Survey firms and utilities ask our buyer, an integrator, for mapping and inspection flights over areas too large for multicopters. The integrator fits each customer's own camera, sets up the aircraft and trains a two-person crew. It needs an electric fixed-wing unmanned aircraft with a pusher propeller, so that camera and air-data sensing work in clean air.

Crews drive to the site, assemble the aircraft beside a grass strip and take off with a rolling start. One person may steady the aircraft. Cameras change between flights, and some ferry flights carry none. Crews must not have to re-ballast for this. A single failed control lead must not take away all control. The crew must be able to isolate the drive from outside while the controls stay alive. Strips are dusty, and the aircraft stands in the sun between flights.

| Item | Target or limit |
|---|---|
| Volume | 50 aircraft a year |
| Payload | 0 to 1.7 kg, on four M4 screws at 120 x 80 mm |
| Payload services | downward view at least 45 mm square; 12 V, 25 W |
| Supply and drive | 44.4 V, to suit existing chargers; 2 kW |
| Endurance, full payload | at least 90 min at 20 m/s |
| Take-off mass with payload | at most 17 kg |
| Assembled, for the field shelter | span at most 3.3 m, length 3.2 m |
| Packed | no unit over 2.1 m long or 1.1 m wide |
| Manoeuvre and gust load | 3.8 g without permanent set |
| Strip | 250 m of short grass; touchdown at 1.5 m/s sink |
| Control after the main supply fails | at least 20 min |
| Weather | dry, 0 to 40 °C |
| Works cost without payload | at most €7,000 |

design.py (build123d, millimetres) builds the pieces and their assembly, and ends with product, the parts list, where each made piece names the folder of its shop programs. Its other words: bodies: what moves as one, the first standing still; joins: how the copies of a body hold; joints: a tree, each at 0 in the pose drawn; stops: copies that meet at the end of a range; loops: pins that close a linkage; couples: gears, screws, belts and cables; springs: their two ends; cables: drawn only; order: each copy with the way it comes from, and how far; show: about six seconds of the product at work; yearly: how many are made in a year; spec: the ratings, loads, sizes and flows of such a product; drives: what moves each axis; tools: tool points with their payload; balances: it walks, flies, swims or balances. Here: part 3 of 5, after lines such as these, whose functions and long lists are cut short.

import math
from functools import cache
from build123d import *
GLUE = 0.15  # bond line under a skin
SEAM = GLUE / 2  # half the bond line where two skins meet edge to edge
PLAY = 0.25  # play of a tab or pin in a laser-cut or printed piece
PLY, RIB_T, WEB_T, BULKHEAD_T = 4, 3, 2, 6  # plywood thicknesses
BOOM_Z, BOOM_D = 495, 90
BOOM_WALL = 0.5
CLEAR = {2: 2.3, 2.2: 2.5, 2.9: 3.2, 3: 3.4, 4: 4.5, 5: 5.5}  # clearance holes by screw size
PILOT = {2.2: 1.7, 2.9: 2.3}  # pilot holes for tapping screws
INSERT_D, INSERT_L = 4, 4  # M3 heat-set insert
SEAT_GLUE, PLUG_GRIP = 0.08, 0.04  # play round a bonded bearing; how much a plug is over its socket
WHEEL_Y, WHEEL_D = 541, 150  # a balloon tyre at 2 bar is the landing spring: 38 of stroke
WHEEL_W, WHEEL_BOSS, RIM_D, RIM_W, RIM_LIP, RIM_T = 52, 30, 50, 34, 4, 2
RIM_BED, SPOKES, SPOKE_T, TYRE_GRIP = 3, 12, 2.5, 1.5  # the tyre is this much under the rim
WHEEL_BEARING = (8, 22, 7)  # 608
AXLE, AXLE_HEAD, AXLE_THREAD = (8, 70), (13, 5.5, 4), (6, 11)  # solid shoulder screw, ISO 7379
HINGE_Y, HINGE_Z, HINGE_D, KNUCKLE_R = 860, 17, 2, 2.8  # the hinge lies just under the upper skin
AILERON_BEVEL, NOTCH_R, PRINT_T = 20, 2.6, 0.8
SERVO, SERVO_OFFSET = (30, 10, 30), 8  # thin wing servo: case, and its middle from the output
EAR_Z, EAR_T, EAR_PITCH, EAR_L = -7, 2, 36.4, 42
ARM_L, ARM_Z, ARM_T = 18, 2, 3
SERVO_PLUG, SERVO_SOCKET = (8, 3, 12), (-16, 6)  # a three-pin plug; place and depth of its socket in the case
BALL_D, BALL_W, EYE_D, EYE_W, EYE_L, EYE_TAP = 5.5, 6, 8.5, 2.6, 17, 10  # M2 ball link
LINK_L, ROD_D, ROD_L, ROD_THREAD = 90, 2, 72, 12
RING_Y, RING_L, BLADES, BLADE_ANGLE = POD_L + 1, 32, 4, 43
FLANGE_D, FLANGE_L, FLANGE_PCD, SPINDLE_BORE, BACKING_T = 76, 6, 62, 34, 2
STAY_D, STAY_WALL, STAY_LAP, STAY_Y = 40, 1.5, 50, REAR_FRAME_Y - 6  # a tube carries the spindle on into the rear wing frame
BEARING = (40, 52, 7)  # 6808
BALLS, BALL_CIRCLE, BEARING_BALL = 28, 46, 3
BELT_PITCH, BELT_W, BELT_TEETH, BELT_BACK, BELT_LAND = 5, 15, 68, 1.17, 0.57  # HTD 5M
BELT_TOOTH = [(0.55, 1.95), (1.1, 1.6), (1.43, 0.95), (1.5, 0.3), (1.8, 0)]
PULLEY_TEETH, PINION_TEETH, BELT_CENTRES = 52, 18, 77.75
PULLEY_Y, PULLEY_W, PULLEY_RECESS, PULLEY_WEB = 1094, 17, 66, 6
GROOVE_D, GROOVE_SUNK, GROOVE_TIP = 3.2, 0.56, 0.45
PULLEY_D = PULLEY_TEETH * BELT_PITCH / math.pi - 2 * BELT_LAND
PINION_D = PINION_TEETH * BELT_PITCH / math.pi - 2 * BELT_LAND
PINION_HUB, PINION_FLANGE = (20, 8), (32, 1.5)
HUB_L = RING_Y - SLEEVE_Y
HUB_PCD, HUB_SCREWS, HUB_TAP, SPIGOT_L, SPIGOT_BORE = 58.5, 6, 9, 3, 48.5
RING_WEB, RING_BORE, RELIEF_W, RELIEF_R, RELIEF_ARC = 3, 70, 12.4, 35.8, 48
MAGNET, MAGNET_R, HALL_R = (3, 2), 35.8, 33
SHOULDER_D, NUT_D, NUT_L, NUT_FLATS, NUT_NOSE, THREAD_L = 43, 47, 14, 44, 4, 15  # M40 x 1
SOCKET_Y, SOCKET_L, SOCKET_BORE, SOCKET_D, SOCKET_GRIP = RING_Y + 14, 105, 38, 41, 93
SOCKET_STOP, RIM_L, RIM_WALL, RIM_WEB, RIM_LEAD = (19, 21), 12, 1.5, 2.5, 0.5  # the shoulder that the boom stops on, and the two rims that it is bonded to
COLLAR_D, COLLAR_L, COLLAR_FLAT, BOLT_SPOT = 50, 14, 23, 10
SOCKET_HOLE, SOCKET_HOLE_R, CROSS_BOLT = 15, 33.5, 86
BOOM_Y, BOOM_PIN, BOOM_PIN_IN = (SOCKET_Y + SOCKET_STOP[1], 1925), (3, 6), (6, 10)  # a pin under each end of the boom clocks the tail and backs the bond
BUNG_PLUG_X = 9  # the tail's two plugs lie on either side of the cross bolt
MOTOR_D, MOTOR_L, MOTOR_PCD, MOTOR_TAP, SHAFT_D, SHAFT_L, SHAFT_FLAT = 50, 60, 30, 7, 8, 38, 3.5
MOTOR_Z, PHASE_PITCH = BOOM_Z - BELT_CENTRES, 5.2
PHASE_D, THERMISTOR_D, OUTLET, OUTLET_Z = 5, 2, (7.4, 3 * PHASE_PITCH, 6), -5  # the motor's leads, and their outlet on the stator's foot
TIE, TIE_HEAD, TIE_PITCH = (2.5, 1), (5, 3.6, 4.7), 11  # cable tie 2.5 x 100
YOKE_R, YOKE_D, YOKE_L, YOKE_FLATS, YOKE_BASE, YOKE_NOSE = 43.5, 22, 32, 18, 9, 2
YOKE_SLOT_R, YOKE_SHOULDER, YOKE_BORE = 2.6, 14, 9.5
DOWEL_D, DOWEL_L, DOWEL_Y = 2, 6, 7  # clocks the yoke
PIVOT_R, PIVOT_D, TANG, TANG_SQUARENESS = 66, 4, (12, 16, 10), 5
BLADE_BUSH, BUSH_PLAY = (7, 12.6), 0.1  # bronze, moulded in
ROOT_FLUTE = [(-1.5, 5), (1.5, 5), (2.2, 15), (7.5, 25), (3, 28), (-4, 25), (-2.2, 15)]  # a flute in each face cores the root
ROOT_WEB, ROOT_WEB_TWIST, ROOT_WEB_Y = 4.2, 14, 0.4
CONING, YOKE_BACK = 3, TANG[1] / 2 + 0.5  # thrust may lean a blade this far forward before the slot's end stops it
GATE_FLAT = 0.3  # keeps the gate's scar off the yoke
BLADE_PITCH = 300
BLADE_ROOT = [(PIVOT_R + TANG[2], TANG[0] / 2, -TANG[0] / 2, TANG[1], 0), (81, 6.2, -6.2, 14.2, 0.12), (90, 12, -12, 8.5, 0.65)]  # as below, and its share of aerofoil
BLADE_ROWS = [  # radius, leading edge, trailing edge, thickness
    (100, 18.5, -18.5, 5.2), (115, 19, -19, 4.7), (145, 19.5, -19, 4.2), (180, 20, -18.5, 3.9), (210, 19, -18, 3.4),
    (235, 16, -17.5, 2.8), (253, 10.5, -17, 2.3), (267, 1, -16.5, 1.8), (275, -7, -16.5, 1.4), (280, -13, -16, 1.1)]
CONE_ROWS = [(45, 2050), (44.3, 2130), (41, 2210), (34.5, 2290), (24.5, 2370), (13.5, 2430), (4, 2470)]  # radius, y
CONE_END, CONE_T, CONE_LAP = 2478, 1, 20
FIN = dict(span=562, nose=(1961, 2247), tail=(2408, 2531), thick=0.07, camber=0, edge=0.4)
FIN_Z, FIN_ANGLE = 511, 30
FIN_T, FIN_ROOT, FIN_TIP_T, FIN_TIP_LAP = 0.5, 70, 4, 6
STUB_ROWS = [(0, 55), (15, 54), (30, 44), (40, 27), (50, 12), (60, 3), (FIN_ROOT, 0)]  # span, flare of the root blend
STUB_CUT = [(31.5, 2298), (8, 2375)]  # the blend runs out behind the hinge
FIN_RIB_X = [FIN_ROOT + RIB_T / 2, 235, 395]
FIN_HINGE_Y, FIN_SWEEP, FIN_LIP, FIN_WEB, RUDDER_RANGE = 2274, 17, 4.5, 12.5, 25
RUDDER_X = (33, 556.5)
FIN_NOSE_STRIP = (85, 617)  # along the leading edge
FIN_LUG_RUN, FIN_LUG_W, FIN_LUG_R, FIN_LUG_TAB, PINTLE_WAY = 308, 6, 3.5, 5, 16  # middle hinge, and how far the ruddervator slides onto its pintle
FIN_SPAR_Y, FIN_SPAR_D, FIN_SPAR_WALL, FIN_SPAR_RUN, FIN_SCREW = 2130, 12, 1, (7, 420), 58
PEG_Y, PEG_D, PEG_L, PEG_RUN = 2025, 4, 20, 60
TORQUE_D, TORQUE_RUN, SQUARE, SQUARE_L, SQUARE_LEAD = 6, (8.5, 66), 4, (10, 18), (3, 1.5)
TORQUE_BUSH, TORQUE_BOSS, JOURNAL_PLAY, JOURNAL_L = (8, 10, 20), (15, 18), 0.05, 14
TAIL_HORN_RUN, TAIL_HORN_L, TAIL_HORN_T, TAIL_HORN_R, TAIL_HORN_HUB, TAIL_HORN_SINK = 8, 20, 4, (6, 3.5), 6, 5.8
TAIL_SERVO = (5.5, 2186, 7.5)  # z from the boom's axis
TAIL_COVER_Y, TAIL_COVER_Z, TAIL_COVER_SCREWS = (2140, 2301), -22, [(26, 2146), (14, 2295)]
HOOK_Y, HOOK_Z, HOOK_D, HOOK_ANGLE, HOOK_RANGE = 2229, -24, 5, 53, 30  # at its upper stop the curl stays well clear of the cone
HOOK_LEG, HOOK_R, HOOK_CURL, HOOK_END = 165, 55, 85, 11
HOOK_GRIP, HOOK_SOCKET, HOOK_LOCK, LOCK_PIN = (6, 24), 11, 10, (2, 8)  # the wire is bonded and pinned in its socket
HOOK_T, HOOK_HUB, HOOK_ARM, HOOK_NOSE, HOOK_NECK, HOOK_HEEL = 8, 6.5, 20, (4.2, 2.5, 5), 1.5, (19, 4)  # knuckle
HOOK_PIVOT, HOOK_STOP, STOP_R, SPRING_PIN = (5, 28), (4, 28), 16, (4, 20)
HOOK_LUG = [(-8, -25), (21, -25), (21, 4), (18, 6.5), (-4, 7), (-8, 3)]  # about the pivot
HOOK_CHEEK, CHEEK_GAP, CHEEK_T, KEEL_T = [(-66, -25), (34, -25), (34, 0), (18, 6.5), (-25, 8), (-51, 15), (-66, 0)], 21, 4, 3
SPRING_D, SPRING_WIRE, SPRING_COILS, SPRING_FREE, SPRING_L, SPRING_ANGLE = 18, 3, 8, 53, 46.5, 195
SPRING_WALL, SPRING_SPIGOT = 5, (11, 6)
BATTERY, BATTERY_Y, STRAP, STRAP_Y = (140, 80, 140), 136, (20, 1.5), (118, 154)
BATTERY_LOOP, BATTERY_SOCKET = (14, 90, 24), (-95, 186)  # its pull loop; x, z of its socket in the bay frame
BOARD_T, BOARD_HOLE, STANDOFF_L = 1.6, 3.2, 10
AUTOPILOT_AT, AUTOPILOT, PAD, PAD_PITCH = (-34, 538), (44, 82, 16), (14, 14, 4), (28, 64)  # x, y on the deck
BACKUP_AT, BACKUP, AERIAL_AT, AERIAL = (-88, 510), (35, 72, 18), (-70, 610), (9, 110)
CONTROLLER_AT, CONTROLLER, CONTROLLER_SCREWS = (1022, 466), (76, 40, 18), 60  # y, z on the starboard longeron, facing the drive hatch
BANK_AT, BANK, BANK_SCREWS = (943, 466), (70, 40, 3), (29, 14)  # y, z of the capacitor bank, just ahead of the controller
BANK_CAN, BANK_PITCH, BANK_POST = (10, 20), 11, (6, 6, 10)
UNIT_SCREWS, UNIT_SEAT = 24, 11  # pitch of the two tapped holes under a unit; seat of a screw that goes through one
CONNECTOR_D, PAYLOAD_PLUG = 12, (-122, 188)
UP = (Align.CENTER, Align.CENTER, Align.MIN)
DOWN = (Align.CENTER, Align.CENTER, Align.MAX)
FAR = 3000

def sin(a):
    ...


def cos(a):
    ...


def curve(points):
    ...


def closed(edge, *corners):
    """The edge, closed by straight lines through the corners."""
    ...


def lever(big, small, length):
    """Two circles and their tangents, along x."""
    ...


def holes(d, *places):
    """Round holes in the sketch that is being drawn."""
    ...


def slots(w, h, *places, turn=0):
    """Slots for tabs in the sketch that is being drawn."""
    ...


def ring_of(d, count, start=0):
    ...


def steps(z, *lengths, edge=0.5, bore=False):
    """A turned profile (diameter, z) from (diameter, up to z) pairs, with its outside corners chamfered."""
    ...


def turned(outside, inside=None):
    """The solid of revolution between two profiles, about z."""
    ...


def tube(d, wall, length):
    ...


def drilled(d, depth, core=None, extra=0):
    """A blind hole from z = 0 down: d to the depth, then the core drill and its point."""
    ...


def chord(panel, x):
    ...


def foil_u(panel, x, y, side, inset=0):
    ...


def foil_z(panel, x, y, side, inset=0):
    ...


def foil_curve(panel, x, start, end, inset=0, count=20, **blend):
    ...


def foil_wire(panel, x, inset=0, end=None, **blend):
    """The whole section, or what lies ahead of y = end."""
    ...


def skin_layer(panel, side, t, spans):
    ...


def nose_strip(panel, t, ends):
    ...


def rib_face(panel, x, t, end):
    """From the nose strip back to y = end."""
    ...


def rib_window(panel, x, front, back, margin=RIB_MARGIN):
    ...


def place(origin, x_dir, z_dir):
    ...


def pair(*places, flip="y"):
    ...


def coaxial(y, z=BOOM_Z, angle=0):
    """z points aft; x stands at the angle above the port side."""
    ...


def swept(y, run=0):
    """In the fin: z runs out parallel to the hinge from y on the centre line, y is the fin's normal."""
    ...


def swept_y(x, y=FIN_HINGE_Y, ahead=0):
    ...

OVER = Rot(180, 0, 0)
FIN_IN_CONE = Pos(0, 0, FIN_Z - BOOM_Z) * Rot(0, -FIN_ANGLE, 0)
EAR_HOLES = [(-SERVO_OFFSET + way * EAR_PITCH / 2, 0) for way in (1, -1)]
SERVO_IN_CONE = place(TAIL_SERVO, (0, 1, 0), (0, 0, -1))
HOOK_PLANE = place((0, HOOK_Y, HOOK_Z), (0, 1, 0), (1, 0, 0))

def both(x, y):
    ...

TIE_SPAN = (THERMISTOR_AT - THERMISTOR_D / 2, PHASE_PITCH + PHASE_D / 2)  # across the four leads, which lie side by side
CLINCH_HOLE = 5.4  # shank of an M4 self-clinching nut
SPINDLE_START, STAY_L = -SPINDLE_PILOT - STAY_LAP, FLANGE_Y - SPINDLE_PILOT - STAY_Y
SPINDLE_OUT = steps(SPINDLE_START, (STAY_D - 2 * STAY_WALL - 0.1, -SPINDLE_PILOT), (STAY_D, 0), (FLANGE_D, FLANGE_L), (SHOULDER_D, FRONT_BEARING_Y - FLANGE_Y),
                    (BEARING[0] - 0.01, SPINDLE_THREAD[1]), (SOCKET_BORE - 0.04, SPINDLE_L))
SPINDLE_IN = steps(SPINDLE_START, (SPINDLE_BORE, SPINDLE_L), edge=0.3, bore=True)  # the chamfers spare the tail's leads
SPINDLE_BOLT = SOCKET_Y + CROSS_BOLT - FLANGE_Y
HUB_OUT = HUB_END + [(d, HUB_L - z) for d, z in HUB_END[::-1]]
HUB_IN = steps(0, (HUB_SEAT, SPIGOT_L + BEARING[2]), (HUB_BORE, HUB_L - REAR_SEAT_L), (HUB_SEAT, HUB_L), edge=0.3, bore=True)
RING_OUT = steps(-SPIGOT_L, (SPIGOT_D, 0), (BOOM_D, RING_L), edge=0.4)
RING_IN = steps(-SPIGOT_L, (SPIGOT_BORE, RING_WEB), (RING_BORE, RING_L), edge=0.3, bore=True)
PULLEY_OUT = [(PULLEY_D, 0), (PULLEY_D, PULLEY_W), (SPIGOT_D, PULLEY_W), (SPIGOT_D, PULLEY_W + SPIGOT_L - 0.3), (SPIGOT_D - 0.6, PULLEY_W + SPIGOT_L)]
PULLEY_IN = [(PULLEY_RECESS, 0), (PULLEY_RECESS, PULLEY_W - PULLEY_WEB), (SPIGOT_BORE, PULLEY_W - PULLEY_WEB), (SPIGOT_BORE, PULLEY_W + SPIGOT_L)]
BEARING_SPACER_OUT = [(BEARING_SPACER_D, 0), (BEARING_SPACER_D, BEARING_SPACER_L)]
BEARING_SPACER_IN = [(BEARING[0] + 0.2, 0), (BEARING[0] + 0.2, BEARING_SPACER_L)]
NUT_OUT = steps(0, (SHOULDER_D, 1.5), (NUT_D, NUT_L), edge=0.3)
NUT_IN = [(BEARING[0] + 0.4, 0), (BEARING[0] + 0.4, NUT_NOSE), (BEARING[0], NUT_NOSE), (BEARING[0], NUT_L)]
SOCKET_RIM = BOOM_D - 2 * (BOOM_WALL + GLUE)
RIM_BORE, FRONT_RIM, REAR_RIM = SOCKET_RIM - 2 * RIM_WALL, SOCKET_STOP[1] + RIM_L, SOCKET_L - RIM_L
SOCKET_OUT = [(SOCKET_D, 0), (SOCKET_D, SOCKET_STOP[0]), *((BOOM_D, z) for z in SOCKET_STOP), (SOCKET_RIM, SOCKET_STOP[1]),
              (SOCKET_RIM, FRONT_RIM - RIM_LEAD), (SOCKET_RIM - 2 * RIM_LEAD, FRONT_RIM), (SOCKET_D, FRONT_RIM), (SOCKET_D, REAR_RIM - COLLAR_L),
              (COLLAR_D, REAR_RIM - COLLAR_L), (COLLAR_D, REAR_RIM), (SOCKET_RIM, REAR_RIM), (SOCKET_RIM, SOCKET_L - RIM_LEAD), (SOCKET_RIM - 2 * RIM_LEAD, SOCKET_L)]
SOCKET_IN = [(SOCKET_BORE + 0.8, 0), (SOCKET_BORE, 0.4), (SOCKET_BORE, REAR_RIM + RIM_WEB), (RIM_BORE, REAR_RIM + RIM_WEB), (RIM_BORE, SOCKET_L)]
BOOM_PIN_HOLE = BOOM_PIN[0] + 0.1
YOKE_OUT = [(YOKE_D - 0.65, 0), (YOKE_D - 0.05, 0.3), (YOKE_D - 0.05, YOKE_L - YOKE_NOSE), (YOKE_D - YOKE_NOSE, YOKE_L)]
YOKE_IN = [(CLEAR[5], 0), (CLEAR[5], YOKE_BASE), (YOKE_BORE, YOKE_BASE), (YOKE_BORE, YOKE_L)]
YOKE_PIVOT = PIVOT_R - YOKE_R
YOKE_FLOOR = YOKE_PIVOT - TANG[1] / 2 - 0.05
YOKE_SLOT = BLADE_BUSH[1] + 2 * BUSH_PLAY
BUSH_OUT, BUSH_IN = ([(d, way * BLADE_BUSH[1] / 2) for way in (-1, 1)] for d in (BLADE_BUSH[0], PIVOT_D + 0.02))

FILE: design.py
def make_spindle():
    with BuildPart() as spindle:
        add(turned(SPINDLE_OUT, SPINDLE_IN))  # seats for two 6808 bearings, thread M40 x 1
        with Locations(*ring_of(FLANGE_PCD, 6)):
            Hole(CLEAR[5] / 2)
        with Locations((0, 0, SPINDLE_BOLT)):
            Cylinder(2.55, 2 * SOCKET_BORE, rotation=(90, 0, 0), mode=Mode.SUBTRACT)
    return spindle.part


def make_spindle_tube():
    """With the bulkhead it takes the tail's moment as a pair of forces in the planes of two frames."""
    return tube(STAY_D, STAY_WALL, STAY_L)


def make_spindle_bung():
    with BuildPart() as bung:
        with BuildSketch():
            Circle((SPINDLE_BORE - GLUE) / 2)
            holes(CONNECTOR_D + PLAY, *both(BUNG_PLUG_X, 0))
        extrude(amount=PLY)
    return bung.part


def make_hub_sleeve():
    with BuildPart() as sleeve:
        add(turned(HUB_OUT, HUB_IN))  # seats for two 6808 bearings
        with Locations(Pos(0, 0, HUB_L), OVER):
            with Locations(*ring_of(HUB_PCD, HUB_SCREWS)):
                add(drilled(3, HUB_TAP, 2.5, 2), mode=Mode.SUBTRACT)
    return sleeve.part


def ring_reliefs():
    with BuildSketch() as reliefs:
        for k in range(BLADES):
            middle = (k + 0.5) * 360 / BLADES
            SlotArc(Edge.make_circle(RELIEF_R, start_angle=middle - RELIEF_ARC / 2, end_angle=middle + RELIEF_ARC / 2), RELIEF_W)
    return reliefs.sketch


YOKE_SEATS = [Rot(0, 0, 360 * k / BLADES) * place((YOKE_R, 0, RING_L / 2), (0, -1, 0), (1, 0, 0)) for k in range(BLADES)]


def make_hub_ring():
    with BuildPart() as ring:
        add(turned(RING_OUT, RING_IN))
        with BuildSketch(Plane.XY.offset(RING_WEB)):
            add(ring_reliefs())
        extrude(amount=RING_L, mode=Mode.SUBTRACT)
        with Locations(*ring_of(HUB_PCD, HUB_SCREWS)):
            Hole(CLEAR[3] / 2)
        with Locations(*YOKE_SEATS):
            Cylinder(YOKE_D / 2, 5, align=UP, mode=Mode.SUBTRACT)  # pilots for the yokes
            Cylinder(2.5, YOKE_BASE, align=DOWN, mode=Mode.SUBTRACT)
            with Locations((0, DOWEL_Y)):
                add(drilled(DOWEL_D, DOWEL_L / 2 + 1), mode=Mode.SUBTRACT)
    return ring.part


def toothed(d, teeth):
    """The section of a pulley for an HTD 5M belt."""
    with BuildSketch() as section:
        Circle(d / 2)
        with PolarLocations(d / 2 - GROOVE_SUNK, teeth):
            Circle(GROOVE_D / 2, mode=Mode.SUBTRACT)
        fillet(section.vertices(), GROOVE_TIP)
    return section.sketch


def make_hub_pulley():
    with BuildPart() as pulley:
        extrude(toothed(PULLEY_D, PULLEY_TEETH), amount=PULLEY_W)
        add(turned(PULLEY_OUT[2:]))
        add(turned(PULLEY_IN), mode=Mode.SUBTRACT)
        with Locations(*ring_of(HUB_PCD, HUB_SCREWS)):
            Hole(CLEAR[3] / 2)
        with Locations(*(Pos(*p) * OVER for p in ring_of(2 * MAGNET_R, 2, 90))):
            add(drilled(MAGNET[0] + 0.1, MAGNET[1]), mode=Mode.SUBTRACT)
    return pulley.part


def make_bearing_spacer():
    return turned(BEARING_SPACER_OUT, BEARING_SPACER_IN)


NUT_LOCK = Pos(0, BEARING[0] / 2 + 3, (NUT_NOSE + NUT_L) / 2) * Rot(-90, 0, 0)


def make_spindle_nut():
    with BuildPart() as nut:
        add(turned(NUT_OUT, NUT_IN))
        with Locations(*((way * (NUT_FLATS + NUT_D) / 2, 0, NUT_L / 2) for way in (1, -1))):
            Box(NUT_D, NUT_D, NUT_L, align=UP, mode=Mode.SUBTRACT)  # spanner flats
        with Locations(NUT_LOCK):
            Cylinder(1.5, 10, mode=Mode.SUBTRACT)  # M3 set screw that locks the nut
    return nut.part


def make_boom_socket():
    with BuildPart() as socket:
        add(turned(SOCKET_OUT, SOCKET_IN))
        with BuildSketch(Plane.XY.offset(FRONT_RIM - RIM_WEB)):  # the front rim is hollow too
            Circle(RIM_BORE / 2)
            holes(SOCKET_D, (0, 0))
        extrude(amount=-2 * RIM_L, mode=Mode.SUBTRACT)
        with Locations(*ring_of(2 * SOCKET_HOLE_R, 6)):
            Hole(SOCKET_HOLE / 2)
        with Locations(Pos(0, SOCKET_RIM / 2, SOCKET_STOP[1] + BOOM_PIN_IN[0]) * Rot(-90, 0, 0)):
            Cylinder(BOOM_PIN_HOLE / 2, 2 * BOOM_PIN[1], mode=Mode.SUBTRACT)
        with Locations(Pos(0, 0, CROSS_BOLT) * Rot(-90, 0, 0)):
            Cylinder(2.55, COLLAR_D, align=UP, mode=Mode.SUBTRACT)
            Cylinder(2.5, COLLAR_D, align=DOWN, mode=Mode.SUBTRACT)
            with Locations((0, 0, COLLAR_FLAT)):
                Cylinder(BOLT_SPOT / 2, COLLAR_D, align=UP, mode=Mode.SUBTRACT)  # seat for the cross bolt's head
    return socket.part


def yoke_slot():
    with BuildSketch() as slot:
        with Locations((0, YOKE_BACK)):
            RectangleRounded(YOKE_SLOT, YOKE_D + 4, YOKE_SLOT_R, align=(Align.CENTER, Align.MAX))
    return slot.sketch


def make_blade_yoke():
    """z points out along the blade, y forward. The slot's end stops the open blade, its floor the folded one."""
    with BuildPart() as yoke:
        add(turned(YOKE_OUT, YOKE_IN))
        with BuildSketch(Plane.XY.offset(YOKE_FLOOR)):
            add(yoke_slot())
        extrude(amount=YOKE_L, mode=Mode.SUBTRACT)
        with Locations(*((way * (YOKE_FLATS + YOKE_D) / 2, 0, YOKE_SHOULDER) for way in (1, -1))):
            Box(YOKE_D, YOKE_D, YOKE_L, align=UP, mode=Mode.SUBTRACT)
        with Locations((0, 0, YOKE_PIVOT)):
            Cylinder(PIVOT_D / 2, 2 * YOKE_D, rotation=(0, 90, 0), mode=Mode.SUBTRACT)
        with Locations(Pos(0, DOWEL_Y) * OVER):
            add(drilled(DOWEL_D + 0.05, DOWEL_L / 2 + 0.5), mode=Mode.SUBTRACT)
    return yoke.part


def blade_section(r, nose, tail, thick, share=1):
    """A flat-backed aerofoil with a blunt trailing edge, blended by its share with the tang's rounded oblong."""
    points, angle = [], share * math.atan(BLADE_PITCH / (2 * math.pi * r))
    for k in range(-12, 13):
        s, a = (k / 12) ** 2, 14.75 * k
        half = 0.4 * abs(k / 12) + (thick - 0.5) * 1.3 * abs(k / 12) * (1 - s)
        foil = Vector(nose + (tail - nose) * s, math.copysign(half, k) + 1.2 * min(thick, 0.13 * (nose - tail)) * s * (1 - s))
        q = (abs(cos(a)) ** TANG_SQUARENESS + abs(sin(a)) ** TANG_SQUARENESS) ** (-1 / TANG_SQUARENESS)
        points.append(foil * share + Vector(nose * cos(a), thick / 2 * sin(a)) * q * (1 - share))
    return Plane((0, 0, r - PIVOT_R), x_dir=(math.cos(angle), math.sin(angle), 0), z_dir=(0, 0, 1)) * closed(curve(points))


@cache
def blade_blank():
    """About its pivot; z points out, y forward."""
    tang = Face(blade_section(PIVOT_R, *BLADE_ROOT[0][1:]))
    with BuildPart() as flutes:
        with BuildSketch(Plane.XZ) as outline:
            Polygon(*ROOT_FLUTE, align=None)
            fillet(outline.vertices(), 1.4)
        extrude(amount=TANG[1], both=True, taper=-1.5)
        with Locations((0, ROOT_WEB_Y, 0)):
            Box(2 * TANG[0], ROOT_WEB, FAR, rotation=(0, 0, ROOT_WEB_TWIST), mode=Mode.SUBTRACT)
    with BuildPart() as blade:
        revolve(tang.split(Plane.ZX), Axis.X, -180)  # the eye
        extrude(tang, amount=TANG[2], dir=(0, 0, 1))
        split(bisect_by=Plane.XY.offset(GATE_FLAT - TANG[1] / 2))
        add(Solid.make_loft([blade_section(*row) for row in BLADE_ROOT + BLADE_ROWS[:1]]))
        add(Solid.make_loft([blade_section(*row) for row in BLADE_ROWS]))
        add(flutes.part, mode=Mode.SUBTRACT)
    return blade.part


def make_blade():
    with BuildPart() as blade:
        add(blade_blank())
        Cylinder(BLADE_BUSH[0] / 2, 2 * TANG[0], rotation=(0, 90, 0), mode=Mode.SUBTRACT)
    return blade.part


def make_blade_bush():
    return turned(BUSH_OUT, BUSH_IN)


# ================================================================ boom and tail
BOOM_L, BOOM_HOLE = BOOM_Y[1] - BOOM_Y[0], (SOCKET_Y + CROSS_BOLT - BOOM_Y[0], 10)
BOOM_PINS = [Pos(0, BOOM_D / 2, z) * Rot(90, 0, 0) for z in (BOOM_PIN_IN[0], BOOM_L - BOOM_PIN_IN[1])]
FIN_TIP_X = FIN["span"] - FIN_TIP_T
FIN_WEB_RUN = [swept(FIN_HINGE_Y).inverse() * Pos(x, swept_y(x, ahead=FIN_WEB)) for x in (FIN_ROOT + 0.4, FIN_TIP_X - 0.4)]
FIN_SCREW_SEAT, FIN_SCREW_L = -9.5, 22
FIN_SCREW_PLACE = swept(FIN_SPAR_Y, FIN_SCREW) * place((0, FIN_SCREW_SEAT, 0), (1, 0, 0), (0, -1, 0))
TIP_PIN_RUN = (FIN["span"] - 0.5) / cos(FIN_SWEEP) - PEG_L
COVER_SCREWS = [p for x, y in TAIL_COVER_SCREWS for p in both(x, y)]
COVER_SEAT = TAIL_COVER_Z - 3
BOSS_RUN, JOURNAL_D = TAIL_HORN_RUN + TAIL_HORN_T + PLAY, TORQUE_BUSH[0] - JOURNAL_PLAY


def make_boom():
    with BuildPart() as boom:
        add(tube(BOOM_D, BOOM_WALL, BOOM_L))
        with Locations(*BOOM_PINS):
            Cylinder(BOOM_PIN_HOLE / 2, BOOM_PIN[1], mode=Mode.SUBTRACT)
        with Locations(Pos(0, 0, BOOM_HOLE[0]) * Rot(-90, 0, 0)):
            Cylinder(BOOM_HOLE[1] / 2, BOOM_D, align=UP, mode=Mode.SUBTRACT)  # for the cross bolt, underneath
    return boom.part


@cache
def cone_body(inset=0):
    """The tail cone about the y axis, or the room under its wall."""
    rows = [(r - inset, y) for r, y in CONE_ROWS]
    front = BOOM_Y[1] - 2 * CONE_LAP * (inset == CONE_T)
    end = (0, rows[-1][1] if inset else CONE_END)
    with BuildPart() as body:
        with BuildSketch():
            with BuildLine():
                Polyline(end, (0, front), (rows[0][0], front), rows[0])
                flank = Spline(*rows, tangents=((0, 1), (rows[-1][0] - rows[-2][0] - 2, rows[-1][1] - rows[-2][1])))
                Line(flank @ 1, end) if inset else ThreePointArc(flank @ 1, (2.2, CONE_END - 2.5), end)
            make_face()
        revolve(axis=Axis.Y)
    return body.part.rotate(Axis.Y, 90)


def cover_block():
    (front, back), z = TAIL_COVER_Y, TAIL_COVER_Z
    return Solid.make_box(2 * BOOM_D, back - front, BOOM_D, Plane((-BOOM_D, front, z - BOOM_D)))


def fin_stub(wall=0):
    """The root blend of the port fin, in the cone; with a wall, the room inside it."""
    rows = [(x - wall * (x == FIN_ROOT), flare) for x, flare in STUB_ROWS]
    end = lambda x: swept_y(x, ahead=FIN_WEB + 2) if wall else STUB_CUT[1][1] + 5
    with BuildPart() as stub:
        add(Solid.make_loft([foil_wire(FIN, x, wall, end(x), flare=flare * (1 - wall / 4) - 1.5 * wall, fat=flare / 6) for x, flare in rows]))
        if not wall:
            with BuildSketch():  # the ruddervator's room
                Polygon(STUB_CUT[1], STUB_CUT[0], *((x, swept_y(x, ahead=FIN_LIP)) for x in (STUB_CUT[0][0], 2 * FIN_ROOT)),
                        (2 * FIN_ROOT, FAR), (-10, FAR), (-10, STUB_CUT[1][1]), align=None)
            extrude(amount=50, both=True, mode=Mode.SUBTRACT)
            cove = Wire.make_circle(foil_z(FIN, RUDDER_X[0], swept_y(RUDDER_X[0]), 1) + 0.6, Plane.YZ.offset(STUB_CUT[0][0]).shift_origin((STUB_CUT[0][0], swept_y(STUB_CUT[0][0]), 0)))
            add(Solid.extrude(Face(cove), Plane(swept(0)).z_dir * FIN_ROOT), mode=Mode.SUBTRACT)
    return FIN_IN_CONE * stub.part


@cache
def make_tail_cone():
    twins = lambda shape: [shape, shape.mirror(Plane.YZ)]
    in_fins = lambda where: pair(FIN_IN_CONE * where, flip="y")
    root_run = FIN_ROOT / cos(FIN_SWEEP)
    with BuildPart() as sockets:  # what carries a fin
        with Locations(swept(FIN_SPAR_Y, -4)):
            Cylinder(FIN_SPAR_D / 2 + 3, 2 * FIN_ROOT, align=UP)
        with Locations(swept(PEG_Y, PEG_RUN - 2)):
            Cylinder(PEG_D / 2 + 2, FIN_ROOT, align=UP)
        with Locations(FIN_SCREW_PLACE * Pos(0, 0, FIN_SCREW_SEAT)):
            Cylinder(4.5, 2 * foil_z(FIN, FIN_SCREW, swept_y(FIN_SCREW, FIN_SPAR_Y), 1) - CONE_T)
        with Locations(swept(FIN_HINGE_Y, BOSS_RUN)):
            Cylinder(TORQUE_BOSS[0] / 2, TORQUE_BOSS[1], align=UP)  # for the torque rod's bush
            Box(TORQUE_BUSH[0] + 2 * PLAY, TORQUE_BOSS[0], TAIL_HORN_HUB + PLAY, align=(Align.CENTER, Align.MAX, Align.MIN), mode=Mode.SUBTRACT)  # the horn's hub enters here
        with Locations(swept(FIN_HINGE_Y, TAIL_HORN_RUN - PLAY)):
            Cylinder(TORQUE_D / 2 + 0.5, TAIL_HORN_RUN - 2, align=DOWN)  # keeps the horn in the bush
        split(bisect_by=Plane.YZ.offset(FIN_ROOT - CONE_T / 2), keep=Keep.BOTTOM)
    with BuildPart() as frames:
        with Locations(coaxial(FIN_SPAR_Y + 3, 0), coaxial(PEG_Y + 15, 0)):
            Cylinder(BOOM_D, 1.5)
            with Locations((0, 10)):
                Cylinder(22, 1.5, mode=Mode.SUBTRACT)
        with Locations(coaxial(TAIL_COVER_Y[1], 0)):  # closes the rear of the cover's opening
            Cylinder(BOOM_D, 2, align=UP)
            Cylinder(20, 2, align=UP, mode=Mode.SUBTRACT)
        with Locations((0, FIN_SPAR_Y + 3, FIN_Z - BOOM_Z + 9)):
            Box(30, 14, 22)  # ties the two spar sockets together
        with Locations(*((0, TAIL_SERVO[1] + ear[0], TAIL_SERVO[2] - EAR_Z) for ear in EAR_HOLES)):
            Box(BOOM_D, 5.6, 6, align=UP)  # servo rails
        with Locations(*((0, y, TAIL_COVER_Z) for x, y in TAIL_COVER_SCREWS)):
            Box(BOOM_D, 8, INSERT_L + 2, align=UP)
        with Locations((0, FIN_HINGE_Y + 1, FIN_Z - BOOM_Z - 3)):
            Box(5, 10, BOOM_D, align=UP)
        add(cone_body(CONE_T / 2), mode=Mode.INTERSECT)
    with BuildPart() as cone:
        add(cone_body())
        add(twins(fin_stub()))
        add(cone_body(CONE_T), mode=Mode.SUBTRACT)
        for room in twins(fin_stub(CONE_T)):
            add(room, mode=Mode.SUBTRACT)
        with Locations(coaxial(BOOM_Y[1], 0)):  # spigot into the boom
            add(turned([(SOCKET_RIM - 1.2, -CONE_LAP), (SOCKET_RIM, 2 - CONE_LAP), (SOCKET_RIM, 0), (BOOM_D - CONE_T, 0), (BOOM_D - CONE_T, 4)],
                       [(SOCKET_RIM - 3, -CONE_LAP), (SOCKET_RIM - 3, 4)]))
        with Locations(coaxial(BOOM_Y[0], 0) * BOOM_PINS[1]):
            Cylinder((BOOM_PIN[0] + PLAY) / 2, BOOM_PIN[1], mode=Mode.SUBTRACT)
        add(cover_block(), mode=Mode.SUBTRACT)
        add(frames.part)
        for socket in twins(FIN_IN_CONE * sockets.part):
            add(socket)
        for where, d in ((swept(FIN_SPAR_Y, FIN_SPAR_RUN[0] - 0.5), FIN_SPAR_D + PLAY), (swept(PEG_Y, PEG_RUN), PEG_D + PLAY), (swept(FIN_HINGE_Y, BOSS_RUN - 1), TORQUE_BUSH[1])):
            with Locations(*in_fins(where)):
                Cylinder(d / 2, root_run + 10, align=UP, mode=Mode.SUBTRACT)
        with Locations(*in_fins(FIN_SCREW_PLACE)):
            Cylinder(3.1, 10, align=UP, mode=Mode.SUBTRACT)
            Cylinder(CLEAR[2.9] / 2, -FIN_SCREW_SEAT, align=DOWN, mode=Mode.SUBTRACT)
            Cylinder(PILOT[2.9] / 2, FIN_SCREW_L + 1, align=DOWN, mode=Mode.SUBTRACT)
        with Locations(*pair(*(SERVO_IN_CONE * Pos(*ear, EAR_Z) for ear in EAR_HOLES))):
            Cylinder(PILOT[2.2] / 2, 6, align=DOWN, mode=Mode.SUBTRACT)
        with Locations(*((x, y, TAIL_COVER_Z) for x, y in COVER_SCREWS)):
            Cylinder(INSERT_D / 2, INSERT_L + 2, align=UP, mode=Mode.SUBTRACT)
    return cone.part


STOP_ANGLE = HOOK_RANGE - HOOK_ANGLE + math.degrees(math.asin((HOOK_SOCKET + HOOK_STOP[0]) / 2 / STOP_R))
STOP_AT = Rot(0, 0, STOP_ANGLE) * Pos(STOP_R, 0)  # one pin stops the knuckle's heel at rest, and its socket when the hook is up
SPRING_SEAT = place((0, HOOK_ARM, 0), (0, 0, 1), (cos(SPRING_ANGLE), sin(SPRING_ANGLE), 0)) * Pos(0, 0, SPRING_PIN[0] / 2)


def make_tail_cover():
    """Closes the cone underneath and carries the hook."""
    width, (front, back) = CHEEK_GAP + 2 * CHEEK_T, (y for x, y in TAIL_COVER_SCREWS)
    with BuildPart() as fittings:
        with BuildSketch(Plane(HOOK_PLANE)):
            Polygon(*HOOK_CHEEK, align=None)
        extrude(amount=width / 2, both=True)
        with Locations((0, (front + back) / 2, HOOK_Z)):
            Box(width, back - front, BOOM_D, align=DOWN)  # two keels lead the hook's load to the screws
        with Locations(HOOK_PLANE):
            Box(FAR, FAR, CHEEK_GAP, mode=Mode.SUBTRACT)
        with BuildSketch(Plane(HOOK_PLANE)):
            Polygon(*HOOK_LUG, align=None)
        extrude(amount=width / 2, both=True)
        with Locations(HOOK_PLANE):
            Box(FAR, FAR, HOOK_T + 0.5, mode=Mode.SUBTRACT)
        for x, y in TAIL_COVER_SCREWS:
            with Locations((0, y, HOOK_Z)):
                Box(2 * x, KEEL_T, BOOM_D, align=DOWN)
        with Locations(*((x, y, TAIL_COVER_Z) for x, y in COVER_SCREWS)):
            Cylinder(4.5, BOOM_D / 2, align=DOWN)
        with Locations(HOOK_PLANE * SPRING_SEAT * Pos(0, 0, SPRING_L)):
            Cylinder(SPRING_SPIGOT[0] / 2, SPRING_SPIGOT[1], align=DOWN)
            with Locations((0, SPRING_D / 2)):
                Box(width, BOOM_D, SPRING_WALL, align=(Align.CENTER, Align.MAX, Align.MIN))  # the spring's wall
        add(cone_body(CONE_T / 2), mode=Mode.INTERSECT)
    with BuildPart() as cover:
        add(cone_body())
        add(cone_body(CONE_T), mode=Mode.SUBTRACT)
        with Locations((0, sum(TAIL_COVER_Y) / 2, TAIL_COVER_Z)):
            Box(2 * BOOM_D, TAIL_COVER_Y[1] - TAIL_COVER_Y[0] - 0.4, BOOM_D, align=DOWN, mode=Mode.INTERSECT)
        add(fittings.part)
        with Locations(*(Pos(x, y, COVER_SEAT) * OVER for x, y in COVER_SCREWS)):
            Cylinder(3.2, 30, align=UP, mode=Mode.SUBTRACT)
            Cylinder(CLEAR[3] / 2, 10, mode=Mode.SUBTRACT)
        for at, (d, length) in ((HOOK_PLANE, HOOK_PIVOT), (HOOK_PLANE * STOP_AT, HOOK_STOP)):
            with Locations(at * Pos(0, 0, width / 2)):
                Cylinder((d + PLAY) / 2, BOOM_D, align=DOWN, mode=Mode.SUBTRACT)  # the pins go in from starboard
        with Locations(HOOK_PLANE * Pos(HOOK_LUG[0][0], 0)):
            Box(52, 30, HOOK_T + 0.5, align=(Align.MIN, Align.MAX, Align.CENTER), mode=Mode.SUBTRACT)  # the hook's slot
    return cover.part


def fin_skin(side):
    ends = (FIN_ROOT - 1, FIN_TIP_X + 1)
    with BuildPart() as skin:
        add(skin_layer(FIN, side, FIN_T, (FIN_ROOT + GLUE, FIN_TIP_X - GLUE)))
        with BuildSketch(Plane.XY.offset(side * SEAM)):
            Polygon((ends[0], 0), (ends[1], 0), *((x, swept_y(x, ahead=FIN_LIP)) for x in ends[::-1]), align=None)
        extrude(amount=50, dir=(0, 0, side), mode=Mode.INTERSECT)
    return skin.part


def make_fin_skin_a():
    """Upper skin of the port fin, lower skin of the starboard fin."""
    return fin_skin(1)


def make_fin_skin_b():
    return fin_skin(-1)


def make_fin_nose_strip():
    return nose_strip(FIN, FIN_T, FIN_NOSE_STRIP)


def make_fin_rib(number):
    x = FIN_RIB_X[number - 1]
    spar, end = swept_y(x, FIN_SPAR_Y), swept_y(x - RIB_T / 2, ahead=FIN_WEB + WEB_T / 2)
    slant = lambda d: (d + PLAY) / cos(FIN_SWEEP) + RIB_T * sin(FIN_SWEEP) / cos(FIN_SWEEP)
    with BuildPart() as rib:
        with BuildSketch():
            add(rib_face(FIN, x + RIB_T / 2, FIN_T, end))
            for y, d in [(spar, FIN_SPAR_D)] + [(swept_y(x, PEG_Y), PEG_D)] * (number == 1):
                with Locations((y, 0)):
                    SlotOverall(slant(d), d + PLAY, mode=Mode.SUBTRACT)
            add(rib_window(FIN, x, swept_y(x, PEG_Y) + 10 if number == 1 else chord(FIN, x)[0] + 22, spar - 14, 4.5), mode=Mode.SUBTRACT)
            add(rib_window(FIN, x, spar + 14, end - 10, 4.5), mode=Mode.SUBTRACT)
        extrude(amount=RIB_T / 2, both=True)
    return rib.part


def make_fin_spar():
    with BuildPart() as spar:
        add(tube(FIN_SPAR_D, FIN_SPAR_WALL, FIN_SPAR_RUN[1] - FIN_SPAR_RUN[0]))
        with Locations((0, 0, FIN_SCREW - FIN_SPAR_RUN[0])):
            Cylinder(CLEAR[2.9] / 2, 2 * FIN_SPAR_D, rotation=(90, 0, 0), mode=Mode.SUBTRACT)
    return spar.part


def make_fin_rear_spar():
    ends = [(run.position.Z, foil_z(FIN, x, swept_y(x, ahead=FIN_WEB - WEB_T / 2), 1, FIN_T + GLUE)) for run, x in zip(FIN_WEB_RUN, (FIN_ROOT, FIN_TIP_X))]
    with BuildPart() as spar:
        with BuildSketch():
            Polygon(*((run, -half) for run, half in ends), *ends[::-1], align=None)
            slots(FIN_LUG_W, FIN_LUG_TAB, (FIN_LUG_RUN, 0))
        extrude(amount=WEB_T / 2, both=True)
    return spar.part

def make_fin_hinge_lug():
    """About the hinge axis; its tab goes forward through the rear spar."""
    face, half = WEB_T / 2 - FIN_WEB, FIN_LUG_TAB / 2
    with BuildPart() as lug:
        with BuildSketch():
            Circle(FIN_LUG_R)
            Polygon((face, -2 * half), (face + half, -half), (0, -half), (0, half), (face + half, half), (face, 2 * half), align=None)
            with Locations((face, 0)):
                Rectangle(WEB_T + 2, FIN_LUG_TAB, align=(Align.MAX, Align.CENTER))
            holes(HINGE_D + PLAY, (0, 0))
        extrude(amount=FIN_LUG_W / 2, both=True)
    return lug.part


def make_fin_tip():
    lap = FIN_TIP_X - FIN_TIP_LAP
    with BuildPart() as tip:
        add(Solid.make_loft([foil_wire(FIN, x) for x in (FIN_TIP_X, FIN["span"])], ruled=True))
        add(Solid.make_loft([foil_wire(FIN, x, FIN_T + GLUE, swept_y(x, ahead=FIN_WEB + WEB_T / 2 + GLUE)) for x in (lap, FIN_TIP_X)], ruled=True))
        with BuildSketch(Plane.YZ.offset(lap)):
            add(rib_window(FIN, FIN_TIP_X, chord(FIN, FIN_TIP_X)[0] + 14, swept_y(lap, ahead=2 * FIN_WEB), 2.2))
        extrude(amount=FIN_TIP_LAP + FIN_TIP_T - 1.2, mode=Mode.SUBTRACT)
        with Locations(swept(FIN_HINGE_Y, TIP_PIN_RUN)):
            Cylinder((HINGE_D + PLAY) / 2, 2 * PEG_L, align=UP, mode=Mode.SUBTRACT)
    return tip.part


def rudder_section(x, wall=0):
    y = swept_y(x)
    end = foil_u(FIN, x, chord(FIN, x)[1] - 16, 1) if wall else 1
    upper, lower = (foil_curve(FIN, x, foil_u(FIN, x, y, side, wall), side * end, wall, 5) for side in (1, -1))
    nose = Edge.make_three_point_arc(lower @ 0, (x, y - (upper @ 0).Z, 0), upper @ 0)
    return Wire([upper, Edge.make_line(upper @ 1, lower @ 1), lower, nose])


def make_ruddervator():
    start, end = RUDDER_X
    middle, mouth = swept(FIN_HINGE_Y, FIN_LUG_RUN - FIN_LUG_W / 2 - 1), FIN_LUG_R + PLAY
    with BuildPart() as room:
        add(Solid.make_loft([rudder_section(x, PRINT_T) for x in (start + 1, end - 1)], ruled=True))
        with Locations(*((start + (end - start) * k / 5, FIN_HINGE_Y, 0) for k in range(1, 5))):
            Box(1, FAR, 100, mode=Mode.SUBTRACT)  # ribs
        with Locations(swept(FIN_HINGE_Y, TORQUE_RUN[1] + 2)):
            Box(10, 40, TORQUE_RUN[1], align=DOWN, mode=Mode.SUBTRACT)  # block for the torque rod
        with Locations(swept(FIN_HINGE_Y, TIP_PIN_RUN - 2)):
            Box(6, 40, 2 * PEG_L, align=UP, mode=Mode.SUBTRACT)
        with Locations(middle):
            Box(6, 40, PINTLE_WAY + 1, align=DOWN, mode=Mode.SUBTRACT)  # block for the pintle
    with BuildPart() as rudder:
        add(Solid.make_loft([rudder_section(x) for x in RUDDER_X], ruled=True))
        add(room.part, mode=Mode.SUBTRACT)
        with Locations(swept(FIN_HINGE_Y, TORQUE_RUN[1])):
            Box(SQUARE + 0.2, SQUARE + 0.2, SQUARE_L[1], align=DOWN, mode=Mode.SUBTRACT)
            with Locations((0, 0, -SQUARE_L[1])):
                Cylinder((TORQUE_D + PLAY) / 2, TORQUE_RUN[1], align=DOWN, mode=Mode.SUBTRACT)
        with Locations(swept(FIN_HINGE_Y, TIP_PIN_RUN - 1)):
            Cylinder((HINGE_D + PLAY) / 2, 2 * PEG_L, align=UP, mode=Mode.SUBTRACT)
        with Locations(middle):
            Cylinder((HINGE_D + PLAY) / 2, PINTLE_WAY - 1, align=DOWN, mode=Mode.SUBTRACT)
        with BuildSketch(Plane(middle)):  # the lug and its pintle enter here
            Circle(mouth)
            Polygon((0, -mouth), (0, mouth), (-FIN_WEB, mouth + FIN_WEB * sin(RUDDER_RANGE)), (-FIN_WEB, -mouth - FIN_WEB * sin(RUDDER_RANGE)), align=None)
        extrude(amount=FIN_LUG_W + PINTLE_WAY + 2, mode=Mode.SUBTRACT)
        with Locations(swept(FIN_HINGE_Y + 18), swept(FIN_HINGE_Y + 36)):
            Cylinder(2.2, FIN["span"] * 1.2, align=UP, mode=Mode.SUBTRACT)  # the powder leaves through the ribs and ends
    return rudder.part


TORQUE_L = TORQUE_RUN[1] - TORQUE_RUN[0]
TORQUE_OUT = [(SQUARE_LEAD[0], 0), (TORQUE_D, SQUARE_LEAD[1]), (TORQUE_D, SQUARE_L[0]),
              *steps(SQUARE_L[0], (JOURNAL_D, SQUARE_L[0] + JOURNAL_L), (TORQUE_D, TORQUE_L), edge=0.4)]


def make_torque_rod():
    with BuildPart() as rod:
        add(turned(TORQUE_OUT))
        for z, length in ((0, SQUARE_L[0]), (TORQUE_L, -SQUARE_L[1])):
            with BuildSketch(Plane.XY.offset(z)):
                Circle(JOURNAL_D)
                Rectangle(SQUARE - 0.03, SQUARE - 0.03, mode=Mode.SUBTRACT)
            extrude(amount=length, mode=Mode.SUBTRACT)
    return rod.part


def tail_horn_outline():
    return lever(*TAIL_HORN_R, TAIL_HORN_L)


def make_tail_horn():
    with BuildPart() as horn:
        with BuildSketch():
            add(tail_horn_outline())
            holes(2, (TAIL_HORN_L, 0))
        extrude(amount=TAIL_HORN_T / 2, both=True)
        with Locations((0, 0, TAIL_HORN_T / 2 + TAIL_HORN_HUB)):
            Cylinder(JOURNAL_D / 2, TAIL_HORN_HUB, align=DOWN)
            CounterSinkHole(SQUARE / 2 - 0.5, TAIL_HORN_SINK / 2, counter_sink_angle=90)
        Box(SQUARE, SQUARE, FAR, mode=Mode.SUBTRACT)
    return horn.part


HOOK_WAY = Vector(cos(HOOK_ANGLE), -sin(HOOK_ANGLE))


def make_hook_knuckle():
    heel = [(STOP_AT * Pos(x - STOP_R, HOOK_STOP[0] / 2 + y)).position for x, y in ((0, 0), (HOOK_HEEL[0], 0), HOOK_HEEL)]
    with BuildPart() as knuckle:
        with BuildSketch():
            Circle(HOOK_HUB)
            with Locations(Rot(0, 0, -HOOK_ANGLE)):
                Rectangle(HOOK_GRIP[1], HOOK_SOCKET, align=(Align.MIN, Align.CENTER))
            Polygon(*heel, (HOOK_NOSE[0], HOOK_ARM + 1.5), (HOOK_NECK, HOOK_ARM + 3), (HOOK_NECK, HOOK_HUB / 2), align=None)  # heel, and the arm behind the spring's end
            with Locations((0, HOOK_ARM)):
                add(lever(*HOOK_NOSE), rotation=SPRING_ANGLE - HOOK_RANGE / 2)  # centres the spring
            holes(HOOK_PIVOT[0] + 0.1, (0, 0))
            holes(SPRING_PIN[0] + 0.1, (0, HOOK_ARM))
            holes(LOCK_PIN[0] + 0.1, HOOK_WAY * HOOK_LOCK)
        extrude(amount=HOOK_T / 2, both=True)
        with Locations(Plane(HOOK_WAY * HOOK_GRIP[1], z_dir=HOOK_WAY)):
            add(drilled(HOOK_D + 0.1, HOOK_GRIP[1] - HOOK_GRIP[0]), mode=Mode.SUBTRACT)
    return knuckle.part


def make_hook():
    with BuildPart() as hook:
        with BuildLine() as axis:
            leg = Line(HOOK_WAY * HOOK_GRIP[0], HOOK_WAY * HOOK_LEG)
            curl = JernArc(leg @ 1, HOOK_WAY, HOOK_R, HOOK_CURL)
            Line(curl @ 1, curl @ 1 + (curl % 1) * HOOK_END)
        with BuildSketch(Plane(leg @ 0, z_dir=HOOK_WAY)):
            Circle(HOOK_D / 2)
        sweep(path=axis.wire())
        with Locations(HOOK_WAY * HOOK_LOCK):
            Hole((LOCK_PIN[0] + 0.1) / 2)
    return hook.part


def make_hook_spring():
    return tube(SPRING_D, SPRING_WIRE, SPRING_L)


# ================================================================ bought parts
CAP_HEADS = {2: (3.8, 1.5), 3: (5.5, 2.5), 4: (7, 3), 5: (8.5, 4)}  # ISO 4762: head, key
NUTS = {2: (4, 1.6), 3: (5.5, 4), 5: (8, 6.2), 6: (10, 7)}  # across flats, height
WASHERS = {3: (3.2, 7, 0.5), 6: (6.4, 12, 1.6)}  # ISO 7089


def screw(profile, key, depth):
    with BuildPart() as piece:
        add(turned(profile))
        with BuildSketch(Plane.XY.offset(profile[-1][1])):
            RegularPolygon(key / 2, 6, major_radius=False)
        extrude(amount=-depth, mode=Mode.SUBTRACT)
    return piece.part


def make_cap_screw(d, length):
    head, key = CAP_HEADS[d]
    return screw([(0.76 * d, -length), (d, 0.12 * d - length), (d, 0), (head, 0), (head, 0.9 * d), (0.9 * head, d)], key, 0.55 * d)


def make_button_screw(length):
    return screw([(2.3, -length), (3, 0.36 - length), (3, 0), (5.7, 0), (5.7, 0.25), (5.2, 0.66), (3.8, 1.3), (2.6, 1.65)], 2, 1)


def make_tapping_screw(d, length):
    return screw([(0.2 * d, -length), (d, 0.8 * d - length), (d, 0), (1.9 * d, 0), (1.9 * d, 0.48 * d), (1.25 * d, 0.83 * d)], 0.6 * d, 0.45 * d)


def make_shoulder_screw():
    return screw([(2.4, -7 - YOKE_FLATS), (3, -6.7 - YOKE_FLATS), (3, -YOKE_FLATS), (PIVOT_D - 0.02, -YOKE_FLATS), (PIVOT_D - 0.02, 0), (7, 0), (7, 2.7), (6.4, 3)], 2, 1.5)


def make_axle():
    (d, length), (head, height, key), (m, stud) = AXLE, AXLE_HEAD, AXLE_THREAD
    return screw([(0.8 * m, -length - stud), (m, 0.1 * m - length - stud), (m, -length), (d - 0.02, -length), (d - 0.02, 0), (head, 0), (head, height - 0.5), (head - 1, height)], key, 0.6 * height)


def hexagon(d, flats, height):
    with BuildPart() as piece:
        with BuildSketch():
            RegularPolygon(flats / 2, 6, major_radius=False)
            holes(d, (0, 0))
        extrude(amount=height)
    return piece.part


def make_nut(d):
    return hexagon(d, *NUTS[d])


def make_standoff():
    return hexagon(3, 5.5, STANDOFF_L)


def make_washer(d):
    bore, outside, t = WASHERS[d]
    return tube(outside, (outside - bore) / 2, t)


def make_insert(d, length):
    return turned([(d + 1, -length), (d + 1, 0)], [(d, -length), (d, 0)])


def make_nutplate():
    return turned([(12, 0), (12, 1), (5.5, 1), (5.5, 4.5)], [(3, 0), (3, 4.5)])


def make_clinch_nut():
    return turned([(CLINCH_HOLE, -0.9), (CLINCH_HOLE, 0), (7.9, 0), (7.9, 2)], [(4, -0.9), (4, 2)])


def make_dowel(d, length):
    return turned(steps(0, (d, length), edge=0.1 * d))


def make_torque_bush():
    bore, outside, length = TORQUE_BUSH
    return tube(outside + PLUG_GRIP, (outside + PLUG_GRIP - bore) / 2, length)


def make_wheel_bearing_ring(inner):
    bore, outside, width = WHEEL_BEARING
    small, large = (bore, 12.5) if inner else (13.1, outside)
    return turned(steps(0, (large, width), edge=0.3), [(small, 0), (small, width)])


def make_tyre():
    """Its air room and needle valve aren't drawn"""
    half, seat, lip = RIM_W / 2 - RIM_T, (RIM_D - TYRE_GRIP) / 2, RIM_D / 2 + RIM_LIP + 0.2
    with BuildPart() as tyre:
        with BuildSketch(Plane.XZ):
            with BuildLine():
                bead = Polyline((lip, half), (seat, half), (seat, -half), (lip, -half))
                ThreePointArc(bead @ 1, (WHEEL_D / 2, 0), bead @ 0)
            make_face()
        revolve(axis=Axis.Z)
    return tyre.part


def make_hub_bearing_ring(inner):
    small, large = (BEARING[0], BALL_CIRCLE - 0.6 * BEARING_BALL) if inner else (BALL_CIRCLE + 0.6 * BEARING_BALL, BEARING[1])
    with BuildPart() as ring:
        with BuildSketch(Plane.XZ) as section:
            with Locations(((small + large) / 4, BEARING[2] / 2)):
                Rectangle((large - small) / 2, BEARING[2])
            chamfer(section.vertices(), 0.28)
            holes(1.04 * BEARING_BALL, (BALL_CIRCLE / 2, BEARING[2] / 2))
        revolve(axis=Axis.Z)
    return ring.part


def make_hub_bearing_balls():
    with BuildPart() as balls:
        with BuildSketch(Plane.XZ):  # the cage
            with Locations((BALL_CIRCLE / 2, BEARING[2] / 2 + 0.2 * BEARING_BALL)):
                Rectangle(0.35 * BEARING_BALL, 0.8 * BEARING_BALL)
        revolve(axis=Axis.Z)
        with Locations((0, 0, BEARING[2] / 2)):
            with PolarLocations(BALL_CIRCLE / 2, BALLS):
                Sphere(BEARING_BALL / 2)
    return balls.part


BELT_RADII = [teeth * BELT_PITCH / (2 * math.pi) for teeth in (PULLEY_TEETH, PINION_TEETH)]
BELT_LEAN = math.asin((BELT_RADII[0] - BELT_RADII[1]) / BELT_CENTRES)
BELT_RUN = BELT_CENTRES * math.cos(BELT_LEAN)
BELT_WRAP = BELT_RADII[1] * (math.pi - 2 * BELT_LEAN)
BELT_PHASE = (math.pi / 2 - BELT_LEAN + math.radians(BLADE_ANGLE + 90)) * BELT_RADII[0] % BELT_PITCH  # a tooth lies in each groove
PINION_ANGLE = -90 - math.degrees(math.pi / 2 - BELT_LEAN - (BELT_PHASE - BELT_RUN) % BELT_PITCH / BELT_RADII[1])


def belt_point(s, out):
    """s along the pitch line from where the belt leaves the pulley; the pinion lies on x."""
    (big, small), a = BELT_RADII, BELT_LEAN
    s %= BELT_TEETH * BELT_PITCH
    if s < BELT_RUN:
        return (big + out) * math.sin(a) + s * math.cos(a), (big + out) * math.cos(a) - s * math.sin(a)
    if (s := s - BELT_RUN) < BELT_WRAP:
        return BELT_CENTRES + (small + out) * math.sin(a + s / small), (small + out) * math.cos(a + s / small)
    if (s := s - BELT_WRAP) < BELT_RUN:
        return BELT_CENTRES + (small + out) * math.sin(a) - s * math.cos(a), -(small + out) * math.cos(a) - s * math.sin(a)
    return (big + out) * math.sin(a - (s - BELT_RUN) / big), -(big + out) * math.cos(a - (s - BELT_RUN) / big)


def make_belt():
    tooth = [(-u, depth) for u, depth in BELT_TOOTH[::-1]] + BELT_TOOTH
    with BuildPart() as belt:
        with BuildSketch():
            add(lever(*(r + BELT_BACK for r in BELT_RADII), BELT_CENTRES))
            Polygon(*[belt_point(BELT_PHASE + k * BELT_PITCH + u, -BELT_LAND - depth) for k in range(BELT_TEETH) for u, depth in tooth][::-1], align=None, mode=Mode.SUBTRACT)
        extrude(amount=BELT_W / 2, both=True)
    return belt.part


PINION_SCREW_Z = -PINION_FLANGE[1] - PINION_HUB[1] / 2
PINION_SCREWS = [Rot(0, 0, a) * place((r + 5, 0, PINION_SCREW_Z), (0, 1, 0), (1, 0, 0)) for a, r in ((0, SHAFT_FLAT), (90, SHAFT_D / 2))]


def make_pinion():
    rim = PINION_FLANGE[1]
    with BuildPart() as pinion:
        extrude(toothed(PINION_D, PINION_TEETH), amount=PULLEY_W)
        with Locations((0, 0, -rim), (0, 0, PULLEY_W)):
            Cylinder(PINION_FLANGE[0] / 2, rim, align=UP)
        with Locations((0, 0, -rim)):
            Cylinder(PINION_HUB[0] / 2, PINION_HUB[1], align=DOWN)
        Hole(SHAFT_D / 2)
        with Locations(*PINION_SCREWS):
            Cylinder(2, 12, mode=Mode.SUBTRACT)
    return pinion.part


def make_set_screw(d, length):
    return screw([(0.78 * d, -length), (d, 0.12 * d - length), (d, 0)], d / 2, 0.4 * length)


def make_motor_stator():
    """Its face lies on z = 0, the shaft points to +z."""
    with BuildPart() as stator:
        add(turned([(12, 8 - MOTOR_L), (12, -11), (MOTOR_D - 2, -9), (MOTOR_D - 2, -1), (MOTOR_D - 4, 0)], [(SHAFT_D + 0.06, 8 - MOTOR_L), (SHAFT_D + 0.06, 0)]))
        with BuildSketch(Plane.XY.offset(-15)):  # twelve wound teeth
            Circle(MOTOR_D / 2 - 4.5)
            holes(SHAFT_D + 2, (0, 0))
            with PolarLocations(MOTOR_D / 2 - 8, 12):
                Rectangle(12, 2, mode=Mode.SUBTRACT)
        extrude(amount=-35)
        with Locations((MOTOR_D / 2, 0, OUTLET_Z)):
            Box(*OUTLET)  # the three phases leave here
        with Locations(*ring_of(MOTOR_PCD, 4, 45)):
            Cylinder(2, MOTOR_TAP, align=DOWN, mode=Mode.SUBTRACT)
    return stator.part


def make_motor_rotor():
    with BuildPart() as rotor:
        add(turned([(MOTOR_D - 10, -MOTOR_L), (MOTOR_D, 5 - MOTOR_L), (MOTOR_D, -10), (MOTOR_D - 8, -10), (MOTOR_D - 8, 7 - MOTOR_L), (SHAFT_D, 7 - MOTOR_L), (SHAFT_D, SHAFT_L)]))
        with Locations(*((x, y, -MOTOR_L) for x, y in ring_of(26, 6))):
            Cylinder(4.5, 16, mode=Mode.SUBTRACT)  # cooling holes
        with Locations((SHAFT_FLAT, 0, 8)):
            Box(SHAFT_D, SHAFT_D, SHAFT_L, align=(Align.MIN, Align.CENTER, Align.MIN), mode=Mode.SUBTRACT)
    return rotor.part


def make_servo_case():
    """The output's axis is z; the case hangs under z = 0."""
    with BuildPart() as case:
        with Locations((-SERVO_OFFSET, 0, 0)):
            Box(*SERVO, align=DOWN)
        fillet(case.edges().filter_by(Axis.Z), 1)
        with BuildSketch(Plane.XY.offset(EAR_Z)):
            with Locations((-SERVO_OFFSET, 0)):
                RectangleRounded(EAR_L, SERVO[1] - 2.5, 2)
            holes(CLEAR[2.2], *EAR_HOLES)
        extrude(amount=EAR_T)
        Cylinder(2.53, 6, align=DOWN, mode=Mode.SUBTRACT)
        with Locations((SERVO_SOCKET[0], 0, 0)):
            Box(*(size - PLUG_GRIP for size in SERVO_PLUG[:2]), SERVO_SOCKET[1], align=DOWN, mode=Mode.SUBTRACT)
    return case.part


def make_servo_plug():
    return boxed(SERVO_PLUG, 0.4)


def make_servo_arm():
    with BuildPart() as arm:
        with BuildSketch(Plane.XY.offset(ARM_Z)):
            add(lever(4.5, 2.8, ARM_L), rotation=90)
            holes(2, (0, ARM_L))
        extrude(amount=ARM_T)
        with Locations((0, 0, ARM_Z)):
            Cylinder(2.5, ARM_Z + 6, align=DOWN)
    return arm.part


def make_link_ball():
    with BuildPart() as ball:
        Sphere(BALL_D / 2)
        Cylinder(1.7, BALL_W)
        Hole(1.02)
    return ball.part


def make_link_eye():
    with BuildPart() as eye:
        Cylinder(EYE_D / 2, EYE_W)
        with Locations(Rot(0, 90, 0)):
            add(turned([(2.2, 3), (4.5, 7), (4.5, EYE_L)], [(0, 3), (0, EYE_L - EYE_TAP), (ROD_D, EYE_L - EYE_TAP), (ROD_D, EYE_L)]))
        Sphere(BALL_D / 2 + 0.03, mode=Mode.SUBTRACT)
    return eye.part


def boxed(size, radius=3, tapped=None, through=None):
    """A cased unit standing on z = 0, with two M3 holes underneath or two counterbored ones through it."""
    with BuildPart() as case:
        with BuildSketch():
            RectangleRounded(*size[:2], radius)
        extrude(amount=size[2])
        chamfer(case.edges().group_by(Axis.Z)[-1], min(1, radius / 2))
        if tapped:
            with Locations(*tapped):
                Cylinder(1.5, 6, align=UP, mode=Mode.SUBTRACT)
        if through:
            with Locations(*((x, y, size[2]) for x, y in both(through / 2, 0))):
                CounterBoreHole(CLEAR[3] / 2, 3.5, size[2] - UNIT_SEAT)
    return case.part


ALONG_X = both(UNIT_SCREWS / 2, 0)


def make_battery():
    width, height, reach = BATTERY_LOOP
    with BuildPart() as pack:
        add(boxed(BATTERY))
        with BuildSketch(Plane.XZ):  # webbing loop, toward the hatch
            with Locations((-BATTERY[0] / 2, BATTERY[2] / 2)):
                RectangleRounded(2 * reach, height, reach - 2)
                RectangleRounded(2 * (reach - STRAP[1]), height - 2 * STRAP[1], reach - 2 - STRAP[1], mode=Mode.SUBTRACT)
        extrude(amount=width / 2, both=True)
    return pack.part


def make_backup_battery():
    return boxed(BACKUP)


def make_strap(pack):
    width, t = STRAP
    with BuildPart() as strap:
        with BuildSketch():
            RectangleRounded(pack[0] + 2 * t, pack[2] + PLY + 2 * t, t)
            Rectangle(pack[0], pack[2] + PLY, mode=Mode.SUBTRACT)
        extrude(amount=width / 2, both=True)
    return strap.part


def make_lead_tie():
    """Drawn tight round the tab and the leads on it: x runs across them, y out from the tab's face."""
    (low, high), (width, t) = TIE_SPAN, TIE
    with BuildSketch() as bundle:
        Polygon((low, -PLY), (high, -PLY), (high, PHASE_D), (-PHASE_PITCH - PHASE_D / 4, PHASE_D), (low, THERMISTOR_D), align=None)
        fillet([v for v in bundle.vertices() if v.Y > 0], THERMISTOR_D)
    with BuildPart() as tie:
        with BuildSketch():
            add(bundle.sketch)
            offset(amount=t)
            add(bundle.sketch, mode=Mode.SUBTRACT)
        extrude(amount=width / 2, both=True)
        with Locations((0, PHASE_D + t, 0)):
            Box(*TIE_HEAD, align=(Align.CENTER, Align.MIN, Align.CENTER))
    return tie.part


def make_autopilot():
    with BuildPart() as unit:
        add(boxed(AUTOPILOT))
        with Locations((0, 0, AUTOPILOT[2])):
            with GridLocations(20, 14, 2, 5):
                Box(12, 4.5, 8, mode=Mode.SUBTRACT)  # keyed sockets
    return unit.part


def make_controller():
    with BuildPart() as unit:
        add(boxed(CONTROLLER, through=CONTROLLER_SCREWS))
        with Locations((0, 0, CONTROLLER[2])):
            with GridLocations(0, 4, 1, 8):
                Box(CONTROLLER[0], 2.2, 10, mode=Mode.SUBTRACT)  # cooling fins
    return unit.part


BANK_INLETS = [(-18 + way * 4, BANK[1] / 2 - BANK_POST[1] / 2) for way in (1, -1)]  # plus, minus
BANK_OUTLETS = [(BANK_SCREWS[0] - 8, way * 4) for way in (1, -1)]
